The dealers who fit out court and probation offices for us keep asking for a reception robot. People under supervision have to report in regularly, and staff spend half their day confirming who's who. I'd like a desk kiosk shaped like a friendly figure, with a head, arms and a touchscreen in its chest. It should wake when someone stands about half a metre away, speak to them, and check their ID-1 card, fingerprint, face and voice. It needn't move by itself. Expect about 100 a year at a middling price: it has to look finished, but it can't carry big tooling bills.

It gets a space on the counter 750 mm wide and 400 mm deep, cables plugged in, and must stay under 1,050 mm tall. Keep it under 30 kg so two people can place it. The desks may be drilled for M8 bolts from below. Please use the 12.1 inch panel PC our dealers already stock: bezel 305 x 237 mm, cut-out 286 x 217 mm, 54 mm deep, VESA 75, 12 V. Mains is 230 V and we've promised 46 W. It records voices, so it has to be silent, and it will be wiped with spray cleaner.

The public won't be gentle. Count on 20 N on the screen, an 80 N thumb on the fingerprint reader, 100 N pushing or pulling at a shoulder, and someone twisting the head with 10 N m. I don't want to see a screw from the front, and nobody gets inside without a key. The dealers' technicians must be able to work on it where it stands, with hand tools, and anything that swings open should survive a 50 N shove at its edge. They'll also aim the camera to suit each desk, at least 12 degrees to either side and 15 up and down.

The designer's answer:

**What the public does to it**

Nothing is driven, so the loads come from hands. The worst for the whole kiosk is 100 N at a shoulder 626 mm above the desk: 100 × 0.626 = 62.6 N m at the base. The thumb's 80 N lands on one small reader. The head's 10 N m must pass through every joint of the neck.

**Why it can't stand loose**

I budget 22 kg. On feet 121 mm before and behind the middle, the kiosk tips at 22 × 9.81 × 121 / 626 = 42 N. Weight alone would need 62.6 / (9.81 × 0.121) = 53 kg, far over the limit. A wider base would have to reach 290 mm each way, which the counter doesn't allow.

So four M8 bolts come up through the desk into a 7.94 mm steel base plate, 260 by 180 mm apart. Each passes through a 9.53 mm steel spacer, which lands once the 10 mm rubber feet have given about 0.5 mm. Preload then goes into the desk, and the skirt keeps 1.5 mm of air. At 10 N m a bolt pulls about 6.2 kN, or 5.6 MPa under its spacer. The shoulder load adds about 105 N to each of two bolts.

**A skin that can't locate anything**

The figure is 597 mm wide at the shoulders and about 436 mm at the chest, and ends in a collar. Thermoformed halves would leave long seams to fill; injection tools are too dear for 100 a year. I choose rotationally moulded PVC, 4 mm thick on the torso, routed open afterwards and painted. Head, arms and elbows are made likewise.

Such a moulding scatters by millimetres, while the PC's bezel has 0.8 mm round it. A self-supporting shell therefore loses to an inner frame of 20 mm aluminium profile: four uprights 567 mm long, eight rails and corner brackets. Laser-cut plates carry most of the equipment. The shell drops over the frame and is screwed to the base plate from below.

A push from the front reaches the frame through the screen surround and the blocks behind it. A pull is caught by the collar, which has 0.5 mm round the neck rod: 100 × 626 / 749 = 84 N. Shared by four uprights, 100 N bends each with 25 N × 245 mm = 6.1 N m, about 8 MPa, and pulls a bracket screw with 6.1 / 0.018 = 340 N.

**A crisp, wipeable screen**

The mould can't give sharp edges, so the surround is routed from PVC plate and bonded in. Its cut-out leaves the PC's case 0.5 mm a side, less than the bezel's 0.8 mm, so the bezel never touches. Closed-cell foam under the bezel is squeezed from 5 to 3.5 mm against cleaner.

Two milled wedges and a bent steel support stand behind the PC and take the 20 N touch. Its four VESA screws float 2.5 mm each way in 9 mm holes under large washers, and face the rear.

**Card and thumb**

The card is held in a shallow pocket, and a contactless reader looks through the wall, about 13 mm from the pocket's floor. Its clamp is printed in PETG, since a metal loop would short the antenna.

The fingerprint reader sits in a milled holder on a link that can be set to the shell's hole. The thumb acts 28 mm above the middle of the link's two M4 screws, which are 20 mm apart. The worse one must hold 40 + 80 × 28 / 20 = 152 N by friction. Tightened to 2 N m, it holds about 375 N.

**Aiming through a small ring**

The camera looks through a ring of 28.5 mm bore. If it panned about its mounting bolts, 58 mm behind the lens, 15 degrees would carry the lens 15 mm aside, past the ring's edge. The bolts therefore run in arc slots struck about the lens. The tilt axis lies 16 mm behind it, so 20 degrees moves the lens only 5.5 mm.

The slots stop pan at 15 degrees each way, and a pin stops tilt at 20. Camera and clamps weigh under 100 g and need less than 0.05 N m to hold; the slit clamp should give about 2 N m, an estimate to be tested. Its screw faces down and back, so it can be reached from behind with the PC running.

**A head that won't turn**

A 25 mm aluminium tube with a 13 mm bore carries the head and its leads. A plain clamp could slip, so each end has a milled flat under a steel cap. With 3.6 kN in each of two M5 screws, the cap lifts at 2 × 3.6 × 6.9 = 50 N m. The socket's four M4 screws, 21 mm from the axis, see 119 N each, and the head's own four, in its floor, 67 N. The lower end slides 4 mm up or down to set the gap at the collar.

**One locked way in**

Lifting the shell off would mean removing the head and raising the shell almost 600 mm. A hinged screen would put a lock and seam in front. I put a 3 mm aluminium door in the back, over a 236 by 345 mm opening, with a cam lock and hidden gooseneck hinges.

Open at 100 degrees, it rests on two stop pins. A 50 N shove 281 mm from the hinge gives 50 × 281 / 20.9 / 2 = 337 N on each. PVC alone shouldn't carry that, so a 2.28 mm steel doubler is bonded and riveted round the jamb. I estimate 170 MPa in it, close enough to the yield of S235 to need a test. If a shove at a corner fell on one pin alone, that would double and pass the yield, so their shares must be worked out and the doubler thickened if need be.

The base must be locked too. A plain spanner would undo common M8 bolts, and once the kiosk was laid down its base could be unscrewed. So the four bolts are to come in the box, in a length to suit the desk, with round security heads that turn only with their own key. They aren't in the model yet.

**Power, heat and leads**

PC, amplifier and sensors take 2.85 + 0.4 + 0.05 = 3.3 A, or 40 W at 12 V; the bought supply gives 4.2 A. Mains enters low at the rear through a fused, switched inlet and runs behind an earthed steel guard. Most signal leads are clipped to the frame. Slots in base plate and door let air rise past the fanless PC. Camera, readers, sensors and speakers are bought.

**Building and servicing**

Frame, card reader and shoulder plate come first. The torso is fitted out on the bench and lowered over them; the finished head follows. Then come the ports, sensors, fingerprint reader, PC, camera and door. The supply lifts off its tray once its leads and two screws are off, and the PC leaves by the front once its rear screws, plugs and earth lead are off. A scratched visor, or a fault inside the head, is slower: the head must come off to reach the visor's screws. I accept that to keep the face clean.

**Verdicts**

- Size: met, against 750, 1,050 and 400 mm. 649 mm wide, 929 mm high and 303 mm deep, or about 360 mm with a 60 mm mains plug, which leaves 40 mm for its cord to bend.
- Under 30 kg: met on the 22 kg estimate; a heavier build of 25 kg would still pass.
- PC, M8 bolts and ID-1 card: met. The cut-out is 286 by 217 mm, and the pocket's mouth is 95 mm wide at the top edge of an 85.6 mm card. Reading through the wall is to be tested.
- 230 V: met. 46 W: to be tested; it needs a supply 86% efficient.
- Silence: met, with no fan. Temperatures and the seal against cleaner are to be tested. The gaps round the fingerprint reader, 0.4 mm, and the infrared sensors, 0.2 mm, have no seal so far and need one.
- Screen, 20 N: met. Even with the push at a corner of the display, the far VESA screw sees only about 24 N, against 2.5 kN of preload at 2 N m.
- Thumb, 80 N: to be tested. It also twists the rail with 80 × 68 mm = 5.4 N m, which one bracket at each end holds by friction.
- Shoulder, 100 N: tipping met; the shell's give is to be tested.
- Head, 10 N m: met at the caps, at 50 N m; the moulded floor is to be tested.
- Open door, 50 N: open until the pins' shares are known, then to be tested.
- Camera aim: met, 15 and 20 degrees for the 12 and 15 asked. At both extremes together the ring may hide up to a tenth of the picture, to be tested.
- Waking at half a metre: to be tested on dark clothes. The two infrared sensors adjust up to 1,000 mm, but such ranges are rated on a white target; if they fall short, a stronger type is needed.
- Speech and the four identity checks: the units are aboard; how well they recognise people is to be tested.
- No screws in front: met. Rivet heads do show at the back.
- Key needed: met at the door, by its cam lock; open at the base until the four M8 security bolts are added to the parts list. With them in, the base's screws can't be reached. The bolts turn only with their own key, which the technicians have to carry too.
- Hand-tool service in place: met for the equipment, with the visor and the units in the head as the slow jobs. The torso shell comes off only after the kiosk is unbolted, since its screws are underneath. A question for the buyer: may a damaged shell be changed away from the desk?
- Middling price at 100 a year: not costed. The rotational moulds and the whole kiosk must be priced before release. No piece needs an injection tool.

design.py (build123d, millimetres) builds the pieces and their assembly, and ends with product, the parts list, where each made piece names the folder of its shop programs. Its other words: bodies: what moves as one, the first standing still; joins: how the copies of a body hold; joints: a tree, each at 0 in the pose drawn; stops: copies that meet at the end of a range; cables: drawn only; order: each copy with the way it comes from, and how far; show: about six seconds of the product at work; carries: the load of its use; yearly: how many are made in a year; spec: the ratings, loads, sizes and flows of such a product. Part 1 of 4:

FILE: design.py
"""Judicial service kiosk robot: a desk kiosk with a chest PC, identity readers, a camera and a speaking head."""

import math
from collections import defaultdict
from functools import cache

from build123d import *


SIDES = (-1, 1)
X, Y, Z = Vector(1, 0, 0), Vector(0, 1, 0), Vector(0, 0, 1)
UP = (Align.CENTER, Align.CENTER, Align.MIN)
DOWN = (Align.CENTER, Align.CENTER, Align.MAX)

WALL = 4
BOND, BED = 0.15, 0.3  # glue line, and the thicker one under the steps of a printed face
TORSO_ROWS = [  # height, half width, depth in front and behind, fullness in front and behind (2 is an ellipse)
    (2, 264, 148, 144, 2.05, 2.05),  # skirt
    (5, 269, 153, 149, 2.05, 2.05),
    (11, 272, 155, 152, 2.05, 2.05),
    (19, 269, 152, 153, 2.05, 2.05),
    (30, 261, 145, 154, 2.1, 2.15),
    (47, 247, 134, 154, 2.2, 2.3),
    (72, 235, 124, 154, 2.35, 2.5),
    (108, 228, 116, 155, 2.55, 2.75),
    (160, 224, 110, 156, 2.8, 3.05),
    (230, 222, 107, 155, 3.0, 3.4),
    (320, 220, 105, 147, 3.15, 3.5),
    (410, 219, 101, 139, 3.2, 3.5),
    (485, 218, 96, 132, 3.2, 3.5),
    (535, 218, 92, 124, 3.2, 3.5),
    (566, 218, 90, 117, 3.2, 3.5),
    (585, 223, 90, 110, 3.2, 3.4),  # armpit
    (597, 238, 92, 106, 2.95, 3.05),
    (605, 261, 95, 103, 2.6, 2.7),
    (612, 283, 97, 101, 2.35, 2.4),
    (618, 295, 99, 100, 2.2, 2.2),
    (626, 300, 100, 99, 2.15, 2.15),  # shoulder tip
    (634, 296, 99, 98, 2.1, 2.1),
    (643, 279, 96, 95, 2.15, 2.15),
    (656, 251, 92, 91, 2.25, 2.25),
    (671, 217, 86, 85, 2.25, 2.25),
    (687, 172, 71, 71, 2.15, 2.15),
    (700, 127, 57, 57, 2.05, 2.05),
    (709, 86, 47, 47, 2, 2),
    (713, 54, 41, 41, 2, 2),
    (714, 39, 38, 38, 2, 2),  # collar
    (719, 40, 40, 40, 2, 2),
    (727, 44, 44, 44, 2, 2),
    (736, 45, 45, 45, 2, 2),
    (743, 44, 44, 44, 2, 2),
    (747, 41, 41, 41, 2, 2),
    (749, 37, 37, 37, 2, 2),
]
RING_POINTS, RINGS_A_ROW = 40, 3
RIM_Z, COLLAR_TOP = TORSO_ROWS[0][0], TORSO_ROWS[-1][0]

SCREEN_AT, SCREEN_LEAN = (0, -100, 460), 5
BEZEL_W, BEZEL_H, BEZEL_T, BEZEL_R, BEZEL_GAP = 305, 237, 6, 2.5, 0.8
SURROUND_W, SURROUND_FOOT, SURROUND_R = 337, -135, 4.2  # bonded in, since the mould can't give its crisp edges
SURROUND_PEAK, SURROUND_BROW, SURROUND_BROW_W, SURROUND_BROW_R = 139, 130, 270, 80  # the chest overhangs it between two peaks
SURROUND_T, SURROUND_TOP_T, SURROUND_STEP = 30, 16, 105
REBATE_DEPTH, CUTOUT_GAP, RELIEF_R = 9.5, 0.5, 6.5  # the cut-out guides the PC's case, so that its bezel can't touch the rebate's wall
SEAL_W, SEAL_T, SEAL_INSET = 8, 5, 1  # soft closed-cell EPDM foam under the bezel, squeezed to 3.5
SURROUND_SEATS, SEAT_L, SEAT_REACH = ((-90, 22.5), (90, 16.5)), 11, 5  # height on the screen and depth of the lugs that it lies on

BULGE_AT, BULGE_LEAN = (0, -116, 238), 3
BULGE_W, BULGE_H, BULGE_R = 284, 124, 14
BULGE_FLANK = [(0, 0), (5, 0.03), (10, 0.14), (15, 0.38), (20, 0.68), (25, 0.9), (30, 1.01), (35, 1.1)]  # spread, share of the fall to the trunk
POCKET_H, POCKET_SLOPE, POCKET_R = 86, 45, 6
CARD_X, CARD_TOP_W, CARD_FOOT_W, CARD_EDGE_DEPTH, CARD_DEPTH = -56, 82, 117, 2, 5  # takes an ISO 7810 ID-1 card
FINGER_X, FINGER_TOP_W, FINGER_FOOT_W, FINGER_LEAN, FINGER_DEPTH = 63, 57, 79, 6, 5.5
FINGER_RING_D, FINGER_HOLE_D = 34, 37

CAMERA_X, CAMERA_Z, CAMERA_HOLE_D = -117, 623, 33
CAMERA_RING_Y, CAMERA_RING_TURN, CAMERA_RING_L, CAMERA_RING_BORE = -95.5, 7, 7.5, 28.5
CAMERA_RING_D, CAMERA_RING_SINK, GLASS_D, GLASS_SEAT_D, GLASS_T = 32.8, 1.5, 30, 30.3, 2
CAMERA_SEAT_DEPTH, CAMERA_PILOT_D, CAMERA_PILOT_HOLE = 5, 30.8, 31
DRILL_POINT = math.tan(math.radians(31))  # the ring seats on the cone that a 118 degree drill leaves
SENSOR_X, SENSOR_Y, SENSOR_Z, SENSOR_D, SENSOR_HOLE_D = 54, -98, 617, 18, 18.5  # M18 barrel, IEC 60947-5-2

BACK_AT, BACK_LEAN, HEEL_Y = (0, 124, 370), 5, 148.5  # flats of the back
DOORWAY_W, DOORWAY_H, DOORWAY_R = 236, 345, 16
PORT_W, PORT_H, PORT_R, PORT_DROP = 104, 40, 9, 252
FLOOR_A, FLOOR_B, FLOOR_END_R, LEDGE_X, LEDGE_R = 255, 139, 98, 222, 12  # oval opening in the underside, with a ledge at each end
ROD_D, ROD_HOLE_D = 25, 26

# Arms. Moulded apart and bonded on
ELBOW_AT, ELBOW_R = Vector(282, 0, 345), 42.5
UPPER_ARM_SPLAY, UPPER_ARM_R0, UPPER_ARM_R1, UPPER_ARM_L = 6.2, 32, 44.5, 280
FOREARM_SPLAY, FOREARM_R, FOREARM_L = 11, 35, 330
ARM_WALL, ARM_CORNER_R = 3, 0.7
SPIGOT_D, SPIGOT_HOLE_D, SPIGOT_L = 31.7, 32, 10
ARM_SCREW_ZS, ARM_SCREW_HOLE = (570, 160), 6.5

# Head
HEAD_WALL = 3.5
EAR_X, EAR_Z, EAR_D, EAR_RISE, EAR_RIM = 130, 815, 75, 9, 2.5
EAR_HOLE_D, EAR_PLUG_D, EAR_PLUG_L, EAR_INSERT_DEPTH, EAR_SCREWS = 70, 69.5, 3.2, 5, [(s * 11, 28) for s in SIDES]
EAR_CLAMP_D, EAR_CLAMP_T, EAR_CLAMP_GAP, EAR_CLAMP_LEG = 76, 1.52, 45, 12
EAR_VENT_D, EAR_VENT_PITCH, EAR_DUCT_D, EAR_DUCT_ROOF = 5, 6.5, 32, 5
EAR_VENTS = [Vector()] + [(X * (row * EAR_VENT_PITCH)).rotate(Axis.Z, 60 * (k + 0.5) / row) for row in (1, 2) for k in range(6 * row)]
HEAD_ROWS = [  # distance from the middle, half depth, underside, crown, fullness below the ear line
    (0, 100, 751, 928.5, 2.5),
    (30, 98, 751, 925.5, 2.5),
    (58, 92, 752.5, 917, 2.45),
    (82, 83, 756, 904, 2.35),
    (102, 71, 762, 888, 2.25),
    (118, 56, 768.5, 871, 2.1),
    (EAR_X, 40.5, 774.5, 855.5, 2),
]
VISOR_EDGE = [(0, 874), (40, 873), (72, 870.5), (86, 867), (92, 857), (91, 838), (84, 814), (71, 795), (52, 784), (26, 778), (0, 776.5)]
VISOR_T, VISOR_SINK, VISOR_LEDGE, VISOR_GAP = 1.8, 2, 9, 0.4
CARRIER_PAD, CARRIER_ARM_W, CARRIER_HEEL, CARRIER_SCREW_X, CARRIER_SCREW_Y = (100, 60, 3), 12, (-19, 10), 16, -25


def frame(origin, z_dir, x_dir=X):
    return Plane(origin, x_dir, z_dir)


def leaning(angle):
    """The normal of a front face that leans back."""
    return (-Y).rotate(Axis.X, -angle)


SCREEN = frame(SCREEN_AT, leaning(SCREEN_LEAN))
BULGE = frame(BULGE_AT, leaning(BULGE_LEAN))
FINGER = frame(BULGE.from_local_coords((FINGER_X, 0, -FINGER_DEPTH)), leaning(BULGE_LEAN + FINGER_LEAN))
CAMERA_RING = frame((CAMERA_X, CAMERA_RING_Y, CAMERA_Z), (-Y).rotate(Axis.Z, -CAMERA_RING_TURN), Z)
BACK = frame(BACK_AT, Y.rotate(Axis.X, BACK_LEAN), -X)
UPPER_ARM = frame(ELBOW_AT, Z.rotate(Axis.Y, -UPPER_ARM_SPLAY), Y).offset(math.sqrt(ELBOW_R**2 - UPPER_ARM_R0**2))
FOREARM = frame(ELBOW_AT, (-Z).rotate(Axis.Y, FOREARM_SPLAY), Y).offset(math.sqrt(ELBOW_R**2 - FOREARM_R**2))

# Fasteners: diameter, height and key of the heads by thread
PITCH, CLEAR = {3: 0.5, 4: 0.7, 5: 0.8, 8: 1.25}, {3: 3.4, 4: 4.5, 5: 5.5, 8: 9}  # ISO 261, ISO 273
CAP_HEAD = {3: (5.5, 3, 2.5), 4: (7, 4, 3)}  # ISO 4762
BUTTON_HEAD = {3: (5.7, 1.65, 2), 5: (9.5, 2.75, 3)}  # ISO 7380
WASHER = {3: (3.2, 7, 0.5), 4: (4.3, 9, 0.8), 5: (5.3, 10, 1)}  # ISO 7089
HEX_HEAD, SUNK_HEAD, TOOTHED_WASHER = (7, 2.8), (8.96, 2.48, 2.5), (4.3, 8, 0.5)  # ISO 4017, ISO 10642, DIN 6798 A
COUNTERSINK_D = 9
LARGE_WASHER, FLOAT_HOLE = (4.3, 16, 1.2), 9  # an M4 screw floats 2.5 each way, which takes up the moulding's scatter
RIVET_NUT_HEAD, RIVET_NUT_BODY, RIVET_NUT_NECK, RIVET_NUT_HOLE, RIVET_NUT_SEAT = (6.9, 0.5), (5.9, 10), (4.7, 6), 6, 7.9
CLINCH_HOLE, STANDOFF_D, STANDOFF_H = 5.4, 4.2, 10
BLIND = {3: (10, 8), 4: (12, 9), 5: (17, 13)}  # drilled and tapped depth of blind holes
INSERT_L, SET_SCREW_L = {3: 4, 4: 6}, 10
SLOT_NUT = (10, 5.8, 3.1, 1.3)  # length, width, body, neck
LEAD_IN, MILL_R, PLATE_R = 0.5, 4.2, 4
PAD_T, PAD_SQUEEZED = 4, 2.7  # foam under the straps

# Ballast and frame
FOOT_D, FOOT_H, FOOT_SEAT, FOOT_X, FOOT_Y, END_FOOT_X = 20, 10, 2.8, 60, 121, 200
ANCHOR_D, ANCHOR_X, ANCHOR_Y = 8, 130, 90  # four M8 bolts come up through the desk
SPACER, SPACER_SCREW_X = (52, 26, 9.53), 17  # they land on the desk when the feet have given 0.5, with 1.5 of air left under the skirt
BALLAST_T, BALLAST_GAP = 7.94, 2.5
AIR_SLOT_L, AIR_SLOT_W, AIR_SLOT_PITCH, AIR_SLOTS, AIR_SLOT_Y = 36, 8, 22, 7, 85
PROFILE, SLOT_W, SLOT_LIP, SLOT_INSIDE, SLOT_DEPTH, SLOT_FLOOR, CORE_D, CORE_TAPPED = 20, 6.2, 1.6, 11, 6, 5.8, 4.2, 18  # 20 x 20, slot 6
POST_X, FRONT_Y, REAR_Y, UPRIGHT_L = 170, -30, 50, 567
LOW_RAIL_Z, READER_RAIL_Z, PC_RAIL_Z, TOP_RAIL_Z = 70, 170, 320, 560
BRACKET_L, BRACKET_W, BRACKET_T, BRACKET_HOLE = 28, 18, 3, 18
TAB_XS, TAB_W, TAB_T, TAB_SCREW_X, LEDGE_SCREW_X, TAB_SCREW_Y = (188, 224, 249), 80, 2.28, 200, 240, 28
BALLAST_TOP = FOOT_H + BALLAST_T
LONG_RAIL_L, SHORT_RAIL_L = 2 * POST_X - PROFILE, REAR_Y - FRONT_Y - PROFILE
MIDDLE_Y = (FRONT_Y + REAR_Y) / 2
POSTS = [(s * POST_X, y) for y in (FRONT_Y, REAR_Y) for s in SIDES]
FEET = [(s * x, y) for s in SIDES for x, y in ((FOOT_X, -FOOT_Y), (END_FOOT_X, 0), (FOOT_X, FOOT_Y))]
ANCHORS = [(s * ANCHOR_X, t * ANCHOR_Y) for s in SIDES for t in SIDES]
SPACER_HOLES = [(x + s * SPACER_SCREW_X, y) for x, y in ANCHORS for s in SIDES]
TAB_HOLES = [(s * TAB_SCREW_X, t * TAB_SCREW_Y) for s in SIDES for t in SIDES]
LEDGE_SCREWS = [frame((s * LEDGE_SCREW_X, t * TAB_SCREW_Y, RIM_Z), -Z) for s in SIDES for t in SIDES]

# Shoulder plate, camera mount and sensors
DECK_T, DECK_X, DECK_NOSE_X, DECK_YS = 4.76, 182, 142, (-64, -42, 62)
HAND_NOTCH_X, HAND_NOTCH_Y, HAND_NOTCH_W = -100, -15, 104
CAMERA_D, CAMERA_L, LENS_D, LENS_L, LENS_Y = 19, 50, 14, 8, -88  # the lens stands inside the ring
PAN, PAN_BOLT_R, PAN_BOLT_SPREAD, PAN_BOLT_L = 15, 62, 20, 10  # the slots are arcs about the lens
TILT, TILT_Y, TILT_BORE, TILT_PLAY = 20, -72, 10, 0.04  # the axis crosses the camera's own
PAN_BRACKET_T, PAN_WING, CHEEK_TOP, CHEEK_RELIEF = 4.76, (58, 18), 19, 5
BAR_HEAD, BAR_PLAY, BAR_SEAT_D, BAR_GRIP = (13, 1.5), 0.1, 8, 0.04
CLAMP_HALF, CLAMP_SLIT, CLAMP_FOOT, CLAMP_BACK = 8, 4, 17, 28
TILT_CLAMP_T, TILT_CLAMP_NOSE, TILT_CLAMP_R, TILT_CLAMP_CROWN = 10, 9, 7, (11, 6)
JAW_RAKE, JAW_SLIT, JAW_T, JAW_ROOT, JAW_L, TILT_SCREW_BACK = 16, 3.2, 4.5, 14, 74, 70  # the jaws rise backward, to over the notch
STOP_PIN, STOP_PIN_HOLE, STOP_PIN_BACK, STOP_SLOT_W = (3, 12), 2.98, 20, 5  # ISO 2338
HOOP_T, HOOP_R, HOOP_BORE, HOOP_EAR, HOOP_SCREW_V, HOOP_FIX_PITCH, HOOP_FIX_DROP = 14, 12, 19.05, 20, 15.5, 7, 13
SENSOR_L, SENSOR_NOSE, SENSOR_BORE = 70, (16.5, 10), 18.4
SENSOR_BOSS, SENSOR_BOSS_FOOT, SENSOR_BRIDGE, SENSOR_BACK_Y, SENSOR_SET_Y = 28, 18, 10, -61, -68
GROMMET_HOLE, GROMMET_BORE, GROMMET_X, GROMMET_Y = 16, 12.7, 30, 40  # passes a three-pole XH plug
DECK_Z = BALLAST_TOP + UPRIGHT_L
DECK_TOP = DECK_Z + DECK_T
PAN_AT, BAR_AT = Vector(CAMERA_X, LENS_Y, DECK_TOP), Vector(CAMERA_X, TILT_Y, CAMERA_Z)
PAN_BOLTS = [(Y * PAN_BOLT_R).rotate(Axis.Z, s * PAN_BOLT_SPREAD) for s in SIDES]
BAR_D, BAR_JOURNAL = TILT_BORE - TILT_PLAY, TILT_CLAMP_T + 2 * BAR_PLAY
CHEEK_X = HOOP_R + TILT_CLAMP_T + BAR_PLAY
HOOP_FIX_BACKS = [CLAMP_BACK - (HOOP_T + s * HOOP_FIX_PITCH) / 2 for s in SIDES]
SENSOR_HOLDER_AT = Vector(0, SENSOR_BACK_Y, SENSOR_Z)
SENSOR_SPOTS = [(s * SENSOR_X, SENSOR_SET_Y) for s in SIDES]
GROMMETS = [(s * GROMMET_X, GROMMET_Y) for s in SIDES]

# Panel PC
DISPLAY_W, DISPLAY_H, DISPLAY_BORDER, DISPLAY_SINK = 246, 184.5, 3.2, 1.5
PC_W, PC_H, PC_R, PC_DEPTH, PC_PORT_V, PLUG_L = 285, 216, 6, 48, -70, 28
VESA, VESA_PAD = 75, 20  # VESA MIS-D 75: four M4 threads in the PC's back, each in a flat pad
PC_PORTS = {"earth": -125, "camera": -84, "card": -62, "voice": -11, "network": 11, "finger": 62, "audio": 79, "inputs": 98, "power": 122}
USB_PORTS = ("camera", "card", "voice", "finger")
USB_NOSE, RJ45_NOSE, TERMINAL_NOSE, JACK_NOSE = (12, 4.5, 10), (11.7, 8, 14), (15.2, 8, 8), (3.5, 14)  # USB-A, 8P8C, 3.81 mm 4-pole, 3.5 mm jack
WEDGE_T, WEDGE_LIP, WEDGE_GAP, WEDGE_LEAD, WEDGE_SCREW_YS = 16, 10, 3, 4, (-56, -40)
SUPPORT_T, SUPPORT_W, SUPPORT_FIX_X, SUPPORT_RELIEF, SUPPORT_FORK_V = 4.76, 164, 70, 6, -82
WEDGE_HOLES = [(s * VESA / 2, y) for s in SIDES for y in WEDGE_SCREW_YS]
VESA_HOLES = [Vector(s * VESA / 2, t * VESA / 2, -PC_DEPTH) for t in SIDES for s in SIDES]
REBATE, PC_CUTOUT = (BEZEL_W + 2 * BEZEL_GAP, BEZEL_H + 2 * BEZEL_GAP), (PC_W + 2 * CUTOUT_GAP, PC_H + 2 * CUTOUT_GAP)

# Readers
CARD_READER, CARD_READER_Y, READER_FOOT_D, READER_FOOT_X = (100, 22, 90), -87, 7, 36
READER_SHEET, READER_PLATE_W, READER_PLATE_FRONT, READER_FIX_X, READER_CLAMP_W, READER_SCREW_X = 1.9, 144, -95, 35, 14, 63
READER_CLAMP_T, READER_BRIDGE_T = 5, 10
FINGER_BODY, FINGER_BODY_L, FINGER_NOSE_L, FINGER_PROUD = 40, 45, 12, 1
FINGER_GLASS = (21, 29)
HOLDER_DEPTH, HOLDER_T, HOLDER_WALL, HOLDER_RIM, HOLDER_PLAY, HOLDER_FIX_V = 38, 16, 10, 6, 0.3, 12
PAD_BLOCK, PAD_BLOCK_SEAT, PAD_BLOCK_SINK, FINGER_NOTCH = (30, 14, 6), 4.2, 3, 1.2
LINK_T, LINK_R, ANGLE_LEG, ANGLE_T, FINGER_FIX_XS, FINGER_FIX_ZS = 3.04, 8, 50, 6, (16, 40), (20, 40)
READER_TOP = READER_RAIL_Z + PROFILE / 2
CARD_READER_AT = Vector(CARD_X, CARD_READER_Y, READER_TOP + READER_SHEET)
FINGER_SUPPORT_AT = Vector(FINGER_X - FINGER_BODY / 2 - HOLDER_WALL, FRONT_Y, READER_TOP)
HOLDER = FINGER.offset(-HOLDER_DEPTH)
LINK = frame(FINGER_SUPPORT_AT - X * LINK_T, X, Y)
HOLDER_HOLES = [HOLDER.from_local_coords((-FINGER_BODY / 2 - HOLDER_WALL, s * HOLDER_FIX_V)) for s in SIDES]
SUPPORT_HOLES = [FINGER_SUPPORT_AT + Z * z for z in FINGER_FIX_ZS]

# Electrics
TRAY_T, TRAY_X, TRAY_TAIL_X, TRAY_YS, TRAY_FIX_X = 1.9, 131, 62, (-64, 76, 120), 123
SUPPLY, SUPPLY_AT, SUPPLY_HOLES, SUPPLY_STEP, SUPPLY_PITCH = (99, 82, 30), (-66, -15), (74, 62), 17, 9.5
SUPPLY_ENDS = ("+12 V", "0 V", "earth", "neutral", "live")
SUPPLY_TAIL, SUPPLY_FIX_X, SUPPLY_HEAD_ROOM = 14, 20, 9
EARTH_AT, PANEL_EARTH_AT, BALLAST_EARTH_AT = (-88, 72), (-30, 92), (-100, 112)
EARTH_STUD_L, RING_T, RING_NECK, RING_L, RING_RISE, NUT_M4 = 12, 0.75, 7, 17, 1.65, (7, 3.2)
BOARD_T, BOARD_HOLE, BOARD_INSET = 1.6, 3.2, 4.5
POWER_BOARD, POWER_BOARD_AT = (90, 60), (65, -28)
POWER_PLUGS = {"supply": (-31, -9), "pc": (-26, 22), "amplifier": (-11, 22), "left sensor": (6, 22), "right sensor": (24, 22), "inputs": (16, -22)}
AMPLIFIER, AMPLIFIER_AT = (80, 56), (70, 42)
AMPLIFIER_PLUGS = {"supply": (-30, 7), "line": (-30, -7), "left speaker": (31, 11), "right speaker": (31, -11)}
PANEL_T, PANEL_W, PANEL_H, PANEL_FOOT_Y, PANEL_GAP, PANEL_FIX_X, PANEL_FIX_YS = 1.52, 124, 64, 84, 3.5, 52, (92, 110)
INLET_U, INLET_CUT, COUPLER_U, COUPLER_CUT, COUPLER_L = 20, (27.5, 47.5), -30, (14.8, 19.4), 32  # IEC 60320 C14 and keystone cut-outs
INLET_TABS = {"live": (-7, -15.5), "neutral": (7, -15.5), "earth": (0, -11.5), "live in": (-4, 10.5), "neutral in": (4, 10.5), "live out": (-4, 17.5), "neutral out": (4, 17.5)}
INLET_DEPTH, INLET_TAB, RECEPTACLE, ROCKER_AT, ROCKER_TILT = 24, (0.8, 4.8, 8), (3.6, 6.6, 19), (0, 14, 2), 9  # DIN 46244 tabs
CLIP_REACH = 14.5
LOOM_CLIP, MAINS_CLIP = (13, 12, 1.4, CLIP_REACH, 5.3), (5, 10, 1.2, 10.5, 4.4)  # P-clips: loop, width, band, reach to the screw, hole
CLIP_GAP, CLIP_X, CLIP_ZS = 0.2, 100, (440, 250)
GUARD_T, GUARD_X, GUARD_H, GUARD_YS, GUARD_SCREW_X, GUARD_SCREW_YS = 1.52, 14, 45, (-28, 76), -6.5, (12, 66)
GUARD_HOLES = [(GUARD_SCREW_X, y) for y in GUARD_SCREW_YS]
TRAY_Z = LOW_RAIL_Z + PROFILE / 2
TRAY_TOP, SUPPLY_Z, BOARD_Z = TRAY_Z + TRAY_T, TRAY_Z + 2 * TRAY_T, TRAY_Z + STANDOFF_H
PANEL_AT = BACK.offset(-WALL - PANEL_GAP).intersect(Axis(Z * TRAY_TOP, Y))
PANEL = frame(BACK.from_local_coords((0, -PORT_DROP, -WALL - PANEL_GAP)), BACK.z_dir, -X)
INLET = frame(PANEL.from_local_coords((INLET_U, 0)), PANEL.z_dir, PANEL.y_dir)
COUPLER = frame(PANEL.from_local_coords((COUPLER_U, 0)), PANEL.z_dir, -X)
TRAY_HOLES = [(s * TRAY_FIX_X, y) for s in SIDES for y in (FRONT_Y, REAR_Y)]
PANEL_HOLES = [(s * PANEL_FIX_X, y) for s in SIDES for y in PANEL_FIX_YS]
SUPPLY_SPOTS = [(SUPPLY_AT[0] + s * SUPPLY_HOLES[0] / 2, SUPPLY_AT[1] + t * SUPPLY_HOLES[1] / 2) for s in SIDES for t in SIDES]
SUPPLY_FIXINGS = [(SUPPLY_AT[0] + s * SUPPLY_FIX_X, SUPPLY_AT[1] + (SUPPLY[1] + SUPPLY_TAIL) / 2) for s in SIDES]
STANDOFFS = [
    (x + s * (w / 2 - BOARD_INSET), y + t * (h / 2 - BOARD_INSET))
    for (w, h), (x, y) in ((POWER_BOARD, POWER_BOARD_AT), (AMPLIFIER, AMPLIFIER_AT)) for s in SIDES for t in SIDES
]

# Inside the head
ROD_BORE, ROD_SEAT_D, ROD_PLAY, ROD_FLAT, ROD_TIP, NECK_HOLE_D = 13, 22, 0.08, 8.5, 4, 28
NECK_SETTING, CAP_PLAY = 4, 0.5  # the rod slides 4 up or down in the shoulder socket, to suit the collar
SOCKET, SHOULDER_SOCKET_L, HEAD_SOCKET_L, SOCKET_SCREW_PITCH, SOCKET_HEAD_ROOM = (50, 30), 60, 36, (38, 18), 9
CAP_H, CAP_T, CAP_GAP, CAP_SCREW_X = 20, 7.94, 1, 17
HEAD_PLATE_L, HEAD_PLATE_W, HEAD_PLATE_T, HEAD_SCREW_X, HEAD_SCREW_Y, HEAD_SCREW_SINK = 240, 62, 3.04, 30, 22, 1
SPEAKER, SPEAKER_L, GASKET_D = 36, 42, 42
STRAP_T, STRAP_W, STRAP_XS, STRAP_SCREW_Y = 0.91, 10, (88, 110), 26
STOP_T, STOP_W, STOP_FOOT, STOP_H, STOP_SCREW = 1.52, 30, 17, 14, (9, 11)
VOICE_MODULE, VOICE_EAR_T, VOICE_SCREW_X, VOICE_Y, VOICE_Z = (48, 24, 16), 1.5, 27.5, -34, 779
VOICE_BRACKET_W = 78
MIC_D, MIC_H, MIC_WALL, MIC_X, MIC_Y, MIC_PORT_D = 9.7, 4.5, 0.2, 62, -18, 6
BOOT_D, BOOT_H, BOOT_FLOOR, BOOT_SPOUT, BOOT_BORE, BOOT_GRIP = 12, 6, 1.5, (5.9, 2.5), 4, 0.6
HEAD_FLOOR_Z = HEAD_ROWS[0][2]
HEAD_PLATE_TOP = EAR_Z - SPEAKER / 2
HEAD_PLATE_Z = HEAD_PLATE_TOP - HEAD_PLATE_T
ROD_L = HEAD_PLATE_TOP - DECK_Z - NECK_SETTING  # between its shoulders
ROD_FLATS = (CAP_H + 2 * NECK_SETTING, CAP_H + 2 * CAP_PLAY)
ROD_ENDS = (SHOULDER_SOCKET_L + 2 * NECK_SETTING + ROD_TIP, HEAD_SOCKET_L + CAP_PLAY + ROD_TIP)
SOCKET_HOLES = [(s * SOCKET_SCREW_PITCH[0] / 2, t * SOCKET_SCREW_PITCH[1] / 2) for s in SIDES for t in SIDES]
HEAD_SCREWS = [(s * HEAD_SCREW_X, t * HEAD_SCREW_Y) for s in SIDES for t in SIDES]
CARRIER_SCREWS = [(s * CARRIER_SCREW_X, CARRIER_SCREW_Y) for s in SIDES]
STOP_X, EAR_BOSS_L = HEAD_PLATE_L / 2 - SPEAKER_L, EAR_X - HEAD_PLATE_L / 2 - PAD_SQUEEZED
STRAP_HOLES = [(s * x, t * STRAP_SCREW_Y) for s in SIDES for x in STRAP_XS for t in SIDES]
STOP_HOLES = [(s * (STOP_X - STOP_SCREW[1]), t * STOP_SCREW[0]) for s in SIDES for t in SIDES]

# Service door
DOOR_T, DOOR_LAP, DOOR_END_LAP, DOOR_GAP, DOOR_SWING = 3.04, 15, 10, 2, 100
VENT_L, VENT_W, VENT_PITCH, VENT_COUNT, VENT_V = 36, 4, (44, 10), (4, 3), 142
BUMPER, BUMPER_V, DOOR_EARTH_AT, DOOR_STUD_L, JAMB_SCREW = (8, 2.2), 150, (95, -65), 15, 8  # the shut door covers the keeper's screws
HINGE_V, HINGE_SETBACK, HINGE_T, HINGE_H, HINGE_SCREW_PITCH = 105, 30, 12.7, 25.4, 14
HINGE_PIN_D, HINGE_PIN_L, HINGE_PIN_HOLE, HINGE_PLAY, DOOR_LIFT = 5, 28, 4.98, 0.3, 2  # ISO 2338
HINGE_ARM_W, HINGE_EYE_R, GOOSENECK_R, HINGE_FOOT_END, HINGE_FOOT_T, HINGE_STUD_XS, HINGE_BLOCK_XS = 9, 5.5, 38, 82, 6, (54, 74), (-10, 28)
DOOR_STOP_X, HINGE_KNEE_R, BLOCK_STUD_X, BLOCK_STUD_L = 22, 26, 10, 20
DOUBLER_T, DOUBLER_LEG, DOUBLER_END_U, DOUBLER_WAIST_V, DOUBLER_WINDOW_W = 2.28, (40, 25), 138, 140, 10
DOUBLER_RIVETS = [(146, v) for v in (-148, -72, -5, 62, 137)] + [(u, s * 189) for s in SIDES for u in (88, 128)]
RIVET_D, RIVET_HOLE, RIVET_HEAD, RIVET_BULB = 4, 4.1, (8.4, 1.7), (5.8, 5.6)  # ISO 15977 head, as set; multigrip, since the moulded wall scatters
LOCK_D, LOCK_FLAT, LOCK_L, LOCK_CAM, LOCK_CAM_T, LOCK_LAP, LOCK_TURN = 19, 16, 16, 35, 2, 8, 90  # 19 mm double-D cam lock
LOCK_NUT_AF, LOCK_NUT_T, LOCK_NUT_Z, LOCK_FACE, LOCK_PLAY = 22, 3, -2, 2.5, 0.2
KEEPER_W, KEEPER_VS, KEEPER_SCREW_VS, KEEPER_SLOPE = 16, (-21, 27), (-14, 20), 3
DOOR_W, DOOR_H = DOORWAY_W + 2 * DOOR_LAP, DOORWAY_H + 2 * DOOR_END_LAP
HINGE_U, HINGE_SINK = DOORWAY_W / 2 + HINGE_SETBACK, DOOR_GAP + WALL + HINGE_T / 2
LOCK_U = LOCK_CAM - LOCK_LAP - DOORWAY_W / 2
DOOR = BACK.offset(DOOR_GAP)
DOOR_STUDS = [(HINGE_U - x, s * HINGE_V) for s in SIDES for x in HINGE_STUD_XS]
DOOR_PEG = (0, (DOORWAY_H - 4) / 2 - DOOR_LIFT)  # a stud under the lintel keeps the shut door from being lifted off its pins
LOCK = frame(DOOR.from_local_coords((LOCK_U, 0, DOOR_T)), DOOR.z_dir)
KEEPER = frame(BACK.from_local_coords((-DOORWAY_W / 2, 0, -WALL)), BACK.z_dir)
HINGES = [frame(DOOR.from_local_coords((HINGE_U, s * HINGE_V, -HINGE_SINK)), DOOR.y_dir) for s in SIDES]
HINGE_BLOCK_TOP, HINGE_BLOCK_FACE = -HINGE_T / 2 - WASHER[5][2], HINGE_T / 2 - DOUBLER_T
HINGE_HOLES = [Vector(BLOCK_STUD_X, HINGE_BLOCK_FACE, HINGE_BLOCK_TOP + (s * HINGE_SCREW_PITCH - HINGE_H) / 2) for s in SIDES]
DOUBLER = BACK.offset(-WALL - DOUBLER_T)
BLOCK_STUDS = [(HINGE_U - hole.X, s * HINGE_V + hole.Z) for s in SIDES for hole in HINGE_HOLES]
RIVETS = [frame(BACK.from_local_coords(spot), BACK.z_dir) for spot in DOUBLER_RIVETS]
KEEPER_SCREWS = [frame(KEEPER.from_local_coords((JAMB_SCREW, v, WALL)), BACK.z_dir) for v in KEEPER_SCREW_VS]


# ---------------------------------------------------------------- Skin


def both_sides(right):
    """A symmetric outline from its right half, listed upward."""
    return right + [(-x, y) for x, y in right[::-1]]


def oval_point(turn, a, b, fullness):
    c, s = math.cos(turn), math.sin(turn)
    r = (abs(c) ** fullness + abs(s) ** fullness) ** (-1 / fullness)
    return a * r * c, b * r * s


def loop(points):
    """A smooth closed wire through points."""
    slope = ((points[1] - points[-1]) * 8 - points[2] + points[-2]) / 12
    return Wire([Edge.make_spline([*points, points[0]], [slope, slope], parameters=list(range(len(points) + 1)), scale=False)])


def sunk(rings, inset, axis, flat_foot=True):
    """Rings of points moved square to their skin by inset; the end rings stay flat across the axis."""
    last, out = len(rings) - 1, []
    for i, ring in enumerate(rings):
        normals = [(ring[(k + 1) % len(ring)] - ring[k - 1]).cross(rings[min(i + 1, last)][k] - rings[max(i - 1, 0)][k]).normalized() for k in range(len(ring))]
        if i == last or (i == 0 and flat_foot):
            cap = axis if i else -axis
            normals = [(n + cap) / (1 + n.dot(cap)) for n in normals]
        out.append([point - n * inset for point, n in zip(ring, normals)])
    return out


@cache
def torso_sections():
    """The rows, faired by a cubic B-spline."""
    rows = [[2 * a - b for a, b in zip(*TORSO_ROWS[:2])], *TORSO_ROWS, [2 * b - a for a, b in zip(*TORSO_ROWS[-2:])]]
    steps = [k / RINGS_A_ROW for k in range(RINGS_A_ROW)]
    weights = [((1 - t) ** 3, 3 * t**3 - 6 * t * t + 4, -3 * t**3 + 3 * t * t + 3 * t + 1, t**3) for t in steps]
    return [[sum(w * v for w, v in zip(mix, column)) / 6 for column in zip(*rows[i : i + 4])] for i in range(len(rows) - 3) for mix in weights] + [TORSO_ROWS[-1]]


@cache
def trunk(inset=0):
    """Skirt, waist, chest, shoulders and collar as one body; with an inset, the room inside."""
    turns = [math.tau * (k / RING_POINTS + 0.25) for k in range(RING_POINTS)]
    rings = [
        [Vector(*oval_point(t, half, *((back, n_back) if math.sin(t) > 0 else (front, n_front))), z) for t in turns]
        for z, half, front, back, n_front, n_back in torso_sections()
    ]
    return Solid.make_loft([loop(ring) for ring in sunk(rings, inset, Z)])


def on_chest(plane, u, v):
    """The point of the trunk's front that lies behind (u, v) of a plane."""
    point, rows = plane.from_local_coords((u, v)), torso_sections()
    for _ in range(3):
        low, high = next(pair for pair in zip(rows, rows[1:]) if pair[1][0] > point.Z)
        _, half, front, _, fullness, _ = (a + (b - a) * (point.Z - low[0]) / (high[0] - low[0]) for a, b in zip(low, high))
        y = -front * (1 - abs(point.X / half) ** fullness) ** (1 / fullness)
        point += plane.z_dir * ((y - point.Y) / plane.z_dir.Y)
    return point


def reader_bulge(inset):
    """A flat cushion whose flanks blend into the belly."""
    a, b = BULGE_W / 2 - BULGE_R, BULGE_H / 2 - BULGE_R
    quarter = [(a, b * f, 0) for f in (0.18, 0.5, 0.76, 0.93)] + [(a, b, t) for t in (8, 32, 58, 82)] + [(a * f, b, 90) for f in (0.97, 0.9, 0.79, 0.62, 0.4, 0.14)]
    half = quarter + [(-u, v, 180 - t) for u, v, t in quarter[::-1]]
    spokes = [(Vector(s * u, s * v), X.rotate(Axis.Z, t) * s) for s in SIDES for u, v, t in half]
    rings = []
    for spread, fall in BULGE_FLANK[::-1]:
        plan = [centre + way * (BULGE_R + spread) for centre, way in spokes]
        rings.append([BULGE.from_local_coords(p) * (1 - fall) + on_chest(BULGE, p.X, p.Y) * fall for p in plan])
    rings = sunk(rings, inset, BULGE.z_dir, flat_foot=False)
    wires = [loop(ring) for ring in rings]
    root = loop([Vector(p.X, -40, p.Z) for p in rings[0]])
    return Solid(Shell([Face(root), *Shell.make_loft([root, wires[0]]).faces(), *Shell.make_loft(wires).faces(), Face(wires[-1])])).fix()


def pocket_walls(x, top_w, foot_w, inset):
    """The sloping walls of a trapezoid recess in the bulge."""
    slope = math.radians(POCKET_SLOPE)
    with BuildPart() as part:
        for depth in (inset - 3, inset + 12):
            grow = inset / math.cos(slope) - depth * math.tan(slope)
            with BuildSketch(BULGE.offset(-depth)):
                Polygon((x - foot_w / 2, -POCKET_H / 2), (x + foot_w / 2, -POCKET_H / 2), (x + top_w / 2, POCKET_H / 2), (x - top_w / 2, POCKET_H / 2), align=None)
                offset(amount=grow, kind=Kind.INTERSECTION)
                fillet(vertices(), 3.5 + inset * 0.75)
        loft(ruled=True)
    return part.part


def floor_edges(pocket):
    return pocket.faces().sort_by(SortBy.AREA)[-2:].sort_by(Axis.Y)[-1].edges()


def card_pocket(inset):
    """A shallow scoop that the card is held in."""
    half = POCKET_H / 2 + 6
    with BuildPart() as part:
        with BuildSketch(frame(BULGE.origin, X, BULGE.y_dir)):
            with BuildLine():
                floor = ThreePointArc((-half, -CARD_EDGE_DEPTH - inset), (0, -CARD_DEPTH - inset), (half, -CARD_EDGE_DEPTH - inset))
                Polyline(floor @ 1, (half, WALL), (-half, WALL), floor @ 0)
            make_face()
        extrude(amount=BULGE_W, both=True)
        add(pocket_walls(CARD_X, CARD_TOP_W, CARD_FOOT_W, inset), mode=Mode.INTERSECT)
        fillet(floor_edges(part), POCKET_R + inset)
    return part.part


def finger_pocket(inset):
    """A recess whose floor leans back under the fingertip."""
    with BuildPart() as part:
        add(pocket_walls(FINGER_X, FINGER_TOP_W, FINGER_FOOT_W, inset))
        split(bisect_by=FINGER.offset(-inset), keep=Keep.TOP)
        fillet(floor_edges(part), POCKET_R + inset)
    return part.part


@cache
def torso_body(inset=0):
    """The torso before it is cut open; with an inset, the room inside."""
    with BuildPart() as part:
        add(trunk(inset))
        split(bisect_by=BACK.offset(-inset), keep=Keep.BOTTOM)
        split(bisect_by=Plane.XZ.offset(inset - HEEL_Y))
        add(reader_bulge(inset))
        add([card_pocket(inset), finger_pocket(inset)], mode=Mode.SUBTRACT)
    return part.part


def floor_oval(inset=0):
    """The oval of four arcs, cut off at both ends, that the ballast fills."""
    a, b, r = FLOOR_A - inset, FLOOR_B - inset, FLOOR_END_R - inset
    big = ((a - r) ** 2 + b * b - r * r) / (2 * (b - r))
    x, y = (a - r) * big / (big - r), (big - b) * r / (big - r)
    with BuildSketch(mode=Mode.PRIVATE) as oval:
        with BuildLine():
            for s in SIDES:
                ThreePointArc((s * x, -y), (s * a, 0), (s * x, y))
                ThreePointArc((-x, s * y), (0, s * b), (x, s * y))
        make_face()
        Rectangle(2 * (LEDGE_X - inset), 2 * FLOOR_A, mode=Mode.INTERSECT)
        fillet([v for v in vertices() if abs(v.X) > x + 1], LEDGE_R - inset)
    return oval.sketch


def surround_outline(grow=0):
    right = [(SURROUND_W / 2, SURROUND_FOOT), (SURROUND_W / 2, SURROUND_PEAK), (SURROUND_BROW_W / 2, SURROUND_BROW)]
    with BuildSketch(mode=Mode.PRIVATE) as outline:
        Polygon(*both_sides(right), align=None)
        fillet([v for v in vertices() if abs(v.X) > BEZEL_W / 2], SURROUND_R)
        fillet([v for v in vertices() if abs(v.X) < BEZEL_W / 2], SURROUND_BROW_R)
        if grow:
            offset(amount=grow)
    return outline.sketch


def screen_window():
    """The surround's outline, less two lugs on each side."""
    edge = SURROUND_W / 2 + BOND
    with BuildSketch(mode=Mode.PRIVATE) as window:
        add(surround_outline(BOND))
        with Locations(*[(s * edge, v) for s in SIDES for v, _ in SURROUND_SEATS]):
            Rectangle(2 * SEAT_REACH, SEAT_L, mode=Mode.SUBTRACT)
        fillet([v for v in vertices() if abs(v.X) > SURROUND_W / 2 and abs(v.Y) < SURROUND_STEP], MILL_R)
    return window.sketch


def seat_rooms(play):
    """What lies behind the face of each lug."""
    with BuildPart(mode=Mode.PRIVATE) as rooms:
        with Locations(*[(0, v, -depth) for v, depth in SURROUND_SEATS]):
            Box(2 * SURROUND_W, SEAT_L + 2 * (MILL_R + play), 2 * SURROUND_T, align=DOWN)
    return rooms.part


def back_openings():
    """Doorway and port opening."""
    with BuildSketch(mode=Mode.PRIVATE) as openings:
        RectangleRounded(DOORWAY_W, DOORWAY_H, DOORWAY_R)
        with Locations((0, -PORT_DROP)):
            RectangleRounded(PORT_W, PORT_H, PORT_R)
    return openings.sketch


def on_flank(height):
    """The plane that touches the trunk's right flank at the section nearest to a height."""
    rows = torso_sections()
    below, (z, half, *_), above = min(zip(rows, rows[1:], rows[2:]), key=lambda three: abs(three[1][0] - height))
    return frame((half, 0, z), (above[0] - below[0], 0, below[1] - above[1]), Y)


def left_of(plane):
    origin, z_dir, x_dir = (Vector(-v.X, v.Y, v.Z) for v in (plane.origin, plane.z_dir, -plane.x_dir))
    return frame(origin, z_dir, x_dir)


ARM_SCREWS = [on_flank(z) for z in ARM_SCREW_ZS]
UPPER_ARM_NUT, FOREARM_NUT = (Plane(half.location.inverse() * (-screw).location) for half, screw in zip((UPPER_ARM, FOREARM), ARM_SCREWS))
TORSO_SCREWS = LEDGE_SCREWS + KEEPER_SCREWS
TORSO_HOLES = [  # mouth, diameter
    (FINGER, FINGER_HOLE_D),
    (CAMERA_RING, CAMERA_PILOT_HOLE),
    *[(frame((s * SENSOR_X, SENSOR_Y, SENSOR_Z), -Y), SENSOR_HOLE_D) for s in SIDES],
    (Plane.XY.offset(COLLAR_TOP), ROD_HOLE_D),
    *[(mouth, ARM_SCREW_HOLE) for screw in ARM_SCREWS for mouth in (left_of(screw), screw)],
    *[(mouth, RIVET_HOLE) for mouth in RIVETS],
]


def countersunk_hole():
    """Through a shell's wall, for an M4 screw whose head ends at the origin."""
    bore, rim = CLEAR[4] / 2, COUNTERSINK_D / 2
    with BuildPart(mode=Mode.PRIVATE) as room:
        with BuildSketch(Plane.XZ):
            Polygon((0, -2 * WALL), (bore, -2 * WALL), (bore, bore - rim), (rim + 2, 2), (0, 2), align=None)
        revolve(axis=Axis.Z)
    return room.part


def camera_seat():
    r = CAMERA_HOLE_D / 2
    with BuildPart(mode=Mode.PRIVATE) as room:
        with BuildSketch(Plane.XZ):
            Polygon((0, -CAMERA_SEAT_DEPTH - r * DRILL_POINT), (r, -CAMERA_SEAT_DEPTH), (r, 0), (0, 0), align=None)
        revolve(axis=Axis.Z)
    return room.part


def make_torso_shell():
    with BuildPart() as window:
        extrude(surround_outline(BOND), amount=60, both=True)
        add(seat_rooms(BOND), mode=Mode.SUBTRACT)
        extrude(screen_window(), amount=60, both=True)
    with BuildPart() as openings:
        extrude(floor_oval(), amount=RIM_Z + 2 * WALL, dir=Z)
        add(SCREEN * window.part)
        extrude(BACK * back_openings(), amount=60, both=True)
        for mouth, d in TORSO_HOLES:
            with Locations(mouth):
                Cylinder(d / 2, 6 * WALL)
        add(CAMERA_RING * camera_seat())
        with Locations(*TORSO_SCREWS):
            add(countersunk_hole())
    with BuildPart() as part:
        add(torso_body())
        add(torso_body(WALL), mode=Mode.SUBTRACT)
        add(openings.part, mode=Mode.SUBTRACT)
    return part.part


def make_screen_surround():
    """The PC's panel: its bezel lies flush in the rebate, on a gasket. The back is relieved round the cut-out."""
    with BuildPart() as part:
        with BuildSketch():
            add(surround_outline())
            RectangleRounded(*PC_CUTOUT, MILL_R, mode=Mode.SUBTRACT)
        extrude(amount=-SURROUND_T)
        with BuildSketch():
            RectangleRounded(*REBATE, BEZEL_R + BEZEL_GAP)
        extrude(amount=-REBATE_DEPTH, mode=Mode.SUBTRACT)
        with BuildSketch(Plane.XY.offset(-SURROUND_TOP_T)):
            RectangleRounded(*REBATE, RELIEF_R)
        extrude(amount=-SURROUND_T, mode=Mode.SUBTRACT)
        with Locations((0, SURROUND_STEP, -SURROUND_TOP_T)):  # clears the shoulder plate
            Box(2 * SURROUND_W, BEZEL_H, SURROUND_T, align=(Align.CENTER, Align.MIN, Align.MAX), mode=Mode.SUBTRACT)
        add(seat_rooms(LEAD_IN), mode=Mode.SUBTRACT)
    return part.part


def make_bezel_gasket():
    width, height = BEZEL_W - 2 * SEAL_INSET, BEZEL_H - 2 * SEAL_INSET
    with BuildPart() as part:
        with BuildSketch():
            RectangleRounded(width, height, PLATE_R + SEAL_W)
            RectangleRounded(width - 2 * SEAL_W, height - 2 * SEAL_W, PLATE_R, mode=Mode.SUBTRACT)
        extrude(amount=SEAL_T)
    return part.part


def trunk_from(plane, inset=0):
    """The trunk with its glue line, in the coordinates of a limb of the right side."""
    return plane.location.inverse() * trunk(-BOND - inset)


def largest(part, inset):
    """The limb proper; inside it, the charge fills the corner along the trunk."""
    body = part.solids().sort_by(SortBy.VOLUME)[-1]
    return body.fillet(ARM_CORNER_R, body.faces().filter_by(GeomType.BSPLINE).edges()) if inset else body


def spigot(inset):
    """The end of a limb that enters the elbow; with an inset, the room inside."""
    r, tip, shoulder = SPIGOT_D / 2 - inset, inset - SPIGOT_L, SPIGOT_D / 2 + 1
    with BuildPart(mode=Mode.PRIVATE) as part:
        with BuildSketch(Plane.XZ) as section:
            Polygon((0, tip), (r, tip), (r, inset), (shoulder, inset), (shoulder, inset + 1), (0, inset + 1), align=None)
            fillet(section.vertices().sort_by_distance((r, inset if inset else tip))[0], ARM_WALL)
        revolve(axis=Axis.Z)
    return part.part


@cache
def upper_arm_body(inset=0):
    """Trimmed to the shoulder; with an inset, the room inside."""
    length = UPPER_ARM_L - (UPPER_ARM.origin - ELBOW_AT).length
    with BuildPart() as part:
        Cone(UPPER_ARM_R0 - inset, UPPER_ARM_R1 - inset, length, align=UP)
        split(bisect_by=Plane.XY.offset(inset))
        add(spigot(inset))
        add(trunk_from(UPPER_ARM, inset), mode=Mode.SUBTRACT)
    return largest(part, inset)


@cache
def forearm_body(inset=0):
    """Trimmed to the waist and skirt; with an inset, the room inside."""
    with BuildPart() as part:
        with Locations(Z * inset):
            Cylinder(FOREARM_R - inset, FOREARM_L - (FOREARM.origin - ELBOW_AT).length - inset, align=UP)
        add(spigot(inset))
        add(trunk_from(FOREARM, inset), mode=Mode.SUBTRACT)
    return largest(part, inset)


ELBOW_FLATS = [Plane.XY, Plane(UPPER_ARM.location.inverse() * FOREARM.location)]


@cache
def elbow_body(inset=0):
    """A ball with a flat for each half of the arm; with an inset, the room inside."""
    with BuildPart() as part:
        with Locations(UPPER_ARM.to_local_coords(ELBOW_AT)):
            Sphere(ELBOW_R - inset)
        for flat in ELBOW_FLATS:
            split(bisect_by=flat.offset(-inset), keep=Keep.BOTTOM)
    return part.part

def limb(body, nut):
    """A hollow moulding with a seat for a rivet nut in its saddle."""
    with BuildPart() as part:
        add(body())
        add(body(ARM_WALL), mode=Mode.SUBTRACT)
        with Locations(nut):
            CounterSinkHole(RIVET_NUT_HOLE / 2, RIVET_NUT_SEAT / 2, 2 * ARM_WALL, 90)
    return part.part


def mirrored(piece):
    with BuildPart() as part:
        mirror(piece, about=Plane.YZ)
    return part.part


@cache
def make_right_upper_arm():
    return limb(upper_arm_body, UPPER_ARM_NUT)


def make_left_upper_arm():
    return mirrored(make_right_upper_arm())


@cache
def make_right_forearm():
    return limb(forearm_body, FOREARM_NUT)


def make_left_forearm():
    return mirrored(make_right_forearm())


def make_elbow():
    with BuildPart() as part:
        add(elbow_body())
        add(elbow_body(ARM_WALL), mode=Mode.SUBTRACT)
        with Locations(*ELBOW_FLATS):
            Hole(SPIGOT_HOLE_D / 2, 2 * ARM_WALL)
    return part.part


@cache
def skull(inset=0):
    """The head from ear to ear; with an inset, the room inside."""
    rows = [(-x, *rest) for x, *rest in HEAD_ROWS[:0:-1]] + HEAD_ROWS
    turns = [math.tau * (k / RING_POINTS - 0.125) for k in range(RING_POINTS)]
    rings = [
        [Vector(x, *oval_point(t, half, *((top - EAR_Z, 2) if math.sin(t) > 0 else (EAR_Z - low, fullness)))) + Z * EAR_Z for t in turns]
        for x, half, low, top, fullness in rows
    ]
    return Solid.make_loft([loop(ring) for ring in sunk(rings, inset, X)])


def visor_points(grow=0, count=72):
    """The visor's outline from the front, in x and z."""
    edge = Edge.make_spline([Vector(p) for p in VISOR_EDGE + [(-x, z) for x, z in VISOR_EDGE[-2::-1]]], [X, X])
    return [edge @ (k / count) + Z.cross(edge % (k / count)) * grow for k in range(count)]


def visor_outline(grow=0):
    return Face(loop(visor_points(grow)))


def face_window():
    """The hand hole behind the visor."""
    box = visor_outline().bounding_box()
    middle, size = box.center(), box.size
    return Face(loop([Vector(p.X * (1 - 2 * VISOR_LEDGE / size.X), middle.Y + (p.Y - middle.Y) * (1 - 2 * VISOR_LEDGE / size.Y)) for p in visor_points()]))


@cache
def visor_seat():
    """Points and normals round the floor of the visor's rebate."""
    return [skull(VISOR_SINK).find_intersection_points(Axis((p.X, -EAR_X, p.Y), Y))[0] for p in visor_points(VISOR_GAP)]


def visor_rebate(inset):
    """Its wall slopes at 45 degrees."""
    seat, deep, high = visor_seat(), [], []
    for k, (point, normal) in enumerate(seat):
        out = normal.cross(seat[(k + 1) % len(seat)][0] - seat[k - 1][0]).normalized()
        foot = point + (out * math.tan(math.pi / 8) - normal) * inset
        deep.append(foot - normal - out)
        high.append(foot + (normal + out) * (VISOR_SINK + 1))
    rings = [[Vector(p.X, -10, p.Z) for p in deep], deep, high, [Vector(p.X, -EAR_X, p.Z) for p in high]]
    return Solid.make_loft([loop(ring) for ring in rings], ruled=True) - skull(inset + VISOR_SINK)


@cache
def head_body(inset=0):
    """The head before it is cut open; with an inset, the room inside."""
    with BuildPart() as part:
        add(skull(inset))
        add(visor_rebate(inset), mode=Mode.SUBTRACT)
    return part.part


def on_head_floor(x, y):
    """The plane that touches the inside of the head's floor."""
    point, normal = skull(HEAD_WALL).find_intersection_points(Axis((x, y, COLLAR_TOP), Z))[0]
    return frame(point, -normal, normal.cross(Y))


MIC_PORTS = [on_head_floor(s * MIC_X, MIC_Y) for s in SIDES]


def make_head_shell():
    with BuildPart() as openings:
        extrude(Plane.XZ.offset(EAR_HOLE_D / 2 + 2) * face_window(), amount=EAR_X, dir=-Y)
        with Locations(frame(Z * EAR_Z, X, Y)):
            Cylinder(EAR_HOLE_D / 2, 3 * EAR_X)
        with Locations(Z * COLLAR_TOP):
            Cylinder(NECK_HOLE_D / 2, 4 * HEAD_WALL, align=UP)
        with Locations(*[frame((x, y, HEAD_FLOOR_Z + HEAD_SCREW_SINK), -Z) for x, y in HEAD_SCREWS + CARRIER_SCREWS]):  # the collar covers them
            add(countersunk_hole())
        with Locations(*MIC_PORTS):  # sound ports under the chin, clear of the collar
            Cylinder(MIC_PORT_D / 2, 4 * HEAD_WALL)
    with BuildPart() as part:
        add(head_body())
        add(head_body(HEAD_WALL), mode=Mode.SUBTRACT)
        add(openings.part, mode=Mode.SUBTRACT)
    return part.part


def make_visor():
    with BuildPart() as part:
        extrude(Plane.XZ.offset(10) * visor_outline(), amount=EAR_X, dir=-Y)
        add(skull(), mode=Mode.INTERSECT)
        add(skull(VISOR_T), mode=Mode.SUBTRACT)
    return part.part


def make_visor_carrier():
    """The visor is bonded to its pad while it lies in the rebate. Two screws under the head hold its arms on the head plate; without them both slide out forward."""
    width, height, t = CARRIER_PAD
    back, heel = CARRIER_HEEL
    nose, down = HEAD_ROWS[0][1], Pos(Z * -HEAD_PLATE_TOP)
    with BuildPart() as part:
        with BuildSketch(Plane.XZ.offset(nose / 2)):
            Rectangle(width, height, align=(Align.CENTER, Align.MIN))
            fillet(vertices().group_by(Axis.Y)[-1], 2 * PLATE_R)
        extrude(amount=nose)
        add(down * skull(VISOR_T + BOND + t), mode=Mode.SUBTRACT)
        with BuildSketch(*[Plane.YZ.offset(x) for x, _ in CARRIER_SCREWS]):
            Polygon((-nose, 0), (back, 0), (back, heel), (-nose, height), align=None)
        extrude(amount=CARRIER_ARM_W / 2, both=True)
        add(down * skull(VISOR_T + BOND), mode=Mode.INTERSECT)
        with Locations(*[frame(spot, -Z) for spot in CARRIER_SCREWS]):
            Hole(5 / 2, INSERT_L[4] + 2)
    return part.part


def make_ear_cover():
    """A pierced dome whose rim lies on the ear's flat. Its plug is a little shorter than the wall is thick, so that the clamp squeezes the wall, and its boss ducts the sound out from the speaker's gasket."""
    plug, boss, duct, rim = EAR_PLUG_D / 2, GASKET_D / 2, EAR_DUCT_D / 2, (EAR_D / 2, EAR_RIM)
    with BuildPart() as part:
        with BuildSketch(Plane.XZ) as section:
            with BuildLine():
                Polyline((0, EAR_RISE), (0, EAR_DUCT_ROOF), (duct, EAR_DUCT_ROOF), (duct, -EAR_BOSS_L), (boss, -EAR_BOSS_L), (boss, -EAR_PLUG_L), (plug, -EAR_PLUG_L), (plug, 0), (EAR_D / 2, 0), rim)
                TangentArc((0, EAR_RISE), rim, tangent=(1, 0))
            make_face()
            chamfer(section.vertices().sort_by_distance((plug, -EAR_PLUG_L))[0], LEAD_IN)
        revolve(axis=Axis.Z)
        with Locations(*EAR_VENTS):
            Hole(EAR_VENT_D / 2)
        with Locations(*[frame((*spot, -EAR_PLUG_L), -Z) for spot in EAR_SCREWS]):
            Hole(4 / 2, EAR_INSERT_DEPTH)
    return part.part


def make_ear_clamp():
    """A horseshoe that slides over the speaker and laps the wall from inside; its screws spring it down on the cover's plug."""
    with BuildPart() as part:
        with BuildSketch():
            Circle(EAR_CLAMP_D / 2)
            Rectangle(EAR_CLAMP_GAP, EAR_CLAMP_GAP, mode=Mode.SUBTRACT)
            split(bisect_by=Plane.XZ.offset(EAR_CLAMP_LEG), keep=Keep.BOTTOM)
            fillet([v for v in vertices() if abs(v.Y) > 1], PLATE_R)
        extrude(amount=EAR_CLAMP_T)
        with Locations(*EAR_SCREWS):
            Hole(CLEAR[3] / 2)
    return part.part


def make_camera_ring():
    with BuildPart() as part:
        Cylinder(CAMERA_RING_D / 2, CAMERA_RING_L, align=DOWN)
        chamfer(part.edges().group_by(Axis.Z)[-1], LEAD_IN)
        add(Pos(Z * CAMERA_RING_SINK) * camera_seat(), mode=Mode.INTERSECT)
        Cylinder(CAMERA_PILOT_D / 2, CAMERA_RING_L, align=DOWN)
        CounterBoreHole(CAMERA_RING_BORE / 2, GLASS_SEAT_D / 2, GLASS_T)
    return part.part


# ---------------------------------------------------------------- Frame


def strip(points, t):
    """The section of bent sheet: one face runs through the points, the metal lies to its left, inner radius t."""
    near = [Vector(p) for p in points]
    lefts = [Z.cross(b - a).normalized() for a, b in zip(near, near[1:])]
    far = [p + (a + b) * (t / (1 + a.dot(b))) for p, a, b in zip(near, lefts[:1] + lefts, lefts + lefts[-1:])]
    with BuildSketch(mode=Mode.PRIVATE) as section:
        Polygon(*near, *far[::-1], align=None)
        for k in range(1, len(near) - 1):
            outer, inner = (near[k], far[k]) if lefts[k - 1].cross(lefts[k]).Z > 0 else (far[k], near[k])
            fillet(section.vertices().sort_by_distance(outer)[0], 2 * t)
            fillet(section.vertices().sort_by_distance(inner)[0], t)
    return section.sketch


def profile_outline():
    half = PROFILE / 2
    flank = [(SLOT_W, 0), (SLOT_W, SLOT_LIP), (SLOT_INSIDE, SLOT_LIP), (SLOT_INSIDE, SLOT_DEPTH - (SLOT_INSIDE - SLOT_FLOOR) / 2), (SLOT_FLOOR, SLOT_DEPTH)]
    lower = [(half, LEAD_IN - half)] + [(half - depth, -width / 2) for width, depth in flank]
    return [Vector(p).rotate(Axis.Z, turn) for turn in range(0, 360, 90) for p in lower + [(x, -y) for x, y in lower[::-1]]]


def profile(length):
    with BuildPart() as part:
        with BuildSketch():
            Polygon(*profile_outline(), align=None)
            Circle(CORE_D / 2, mode=Mode.SUBTRACT)
        extrude(amount=length / 2, both=True)
    return part.part


def make_upright():
    with BuildPart() as part:
        add(profile(UPRIGHT_L))
        with Locations(*[Z * (s * UPRIGHT_L / 2) for s in SIDES]):
            Hole(5 / 2, CORE_TAPPED)
    return part.part


def make_long_rail():
    return profile(LONG_RAIL_L)


def make_short_rail():
    return profile(SHORT_RAIL_L)


def make_ballast():
    with BuildPart() as part:
        with BuildSketch():
            add(floor_oval(BALLAST_GAP))
            with GridLocations(AIR_SLOT_PITCH, 2 * AIR_SLOT_Y, AIR_SLOTS, 2):
                SlotOverall(AIR_SLOT_L, AIR_SLOT_W, rotation=90, mode=Mode.SUBTRACT)
        extrude(amount=BALLAST_T)
        with Locations(*POSTS):
            Hole(CLEAR[5] / 2)
        with Locations(*FEET, BALLAST_EARTH_AT):
            Hole(4 / 2)
        with Locations(*TAB_HOLES):
            Hole(FLOAT_HOLE / 2)
        with Locations(*ANCHORS):
            Hole(ANCHOR_D / 2)
        with Locations(*SPACER_HOLES):
            Hole(CLEAR[4] / 2)
    return part.part


def make_anchor_spacer():
    """A desk bolt passes through it into the ballast, so that its preload spares the feet and the skirt."""
    length, width, height = SPACER
    with BuildPart() as part:
        with BuildSketch():
            SlotOverall(length, width)
        extrude(amount=height)
        Hole(CLEAR[ANCHOR_D] / 2)
        with GridLocations(2 * SPACER_SCREW_X, 0, 2, 1):
            Hole(4 / 2)
    return part.part
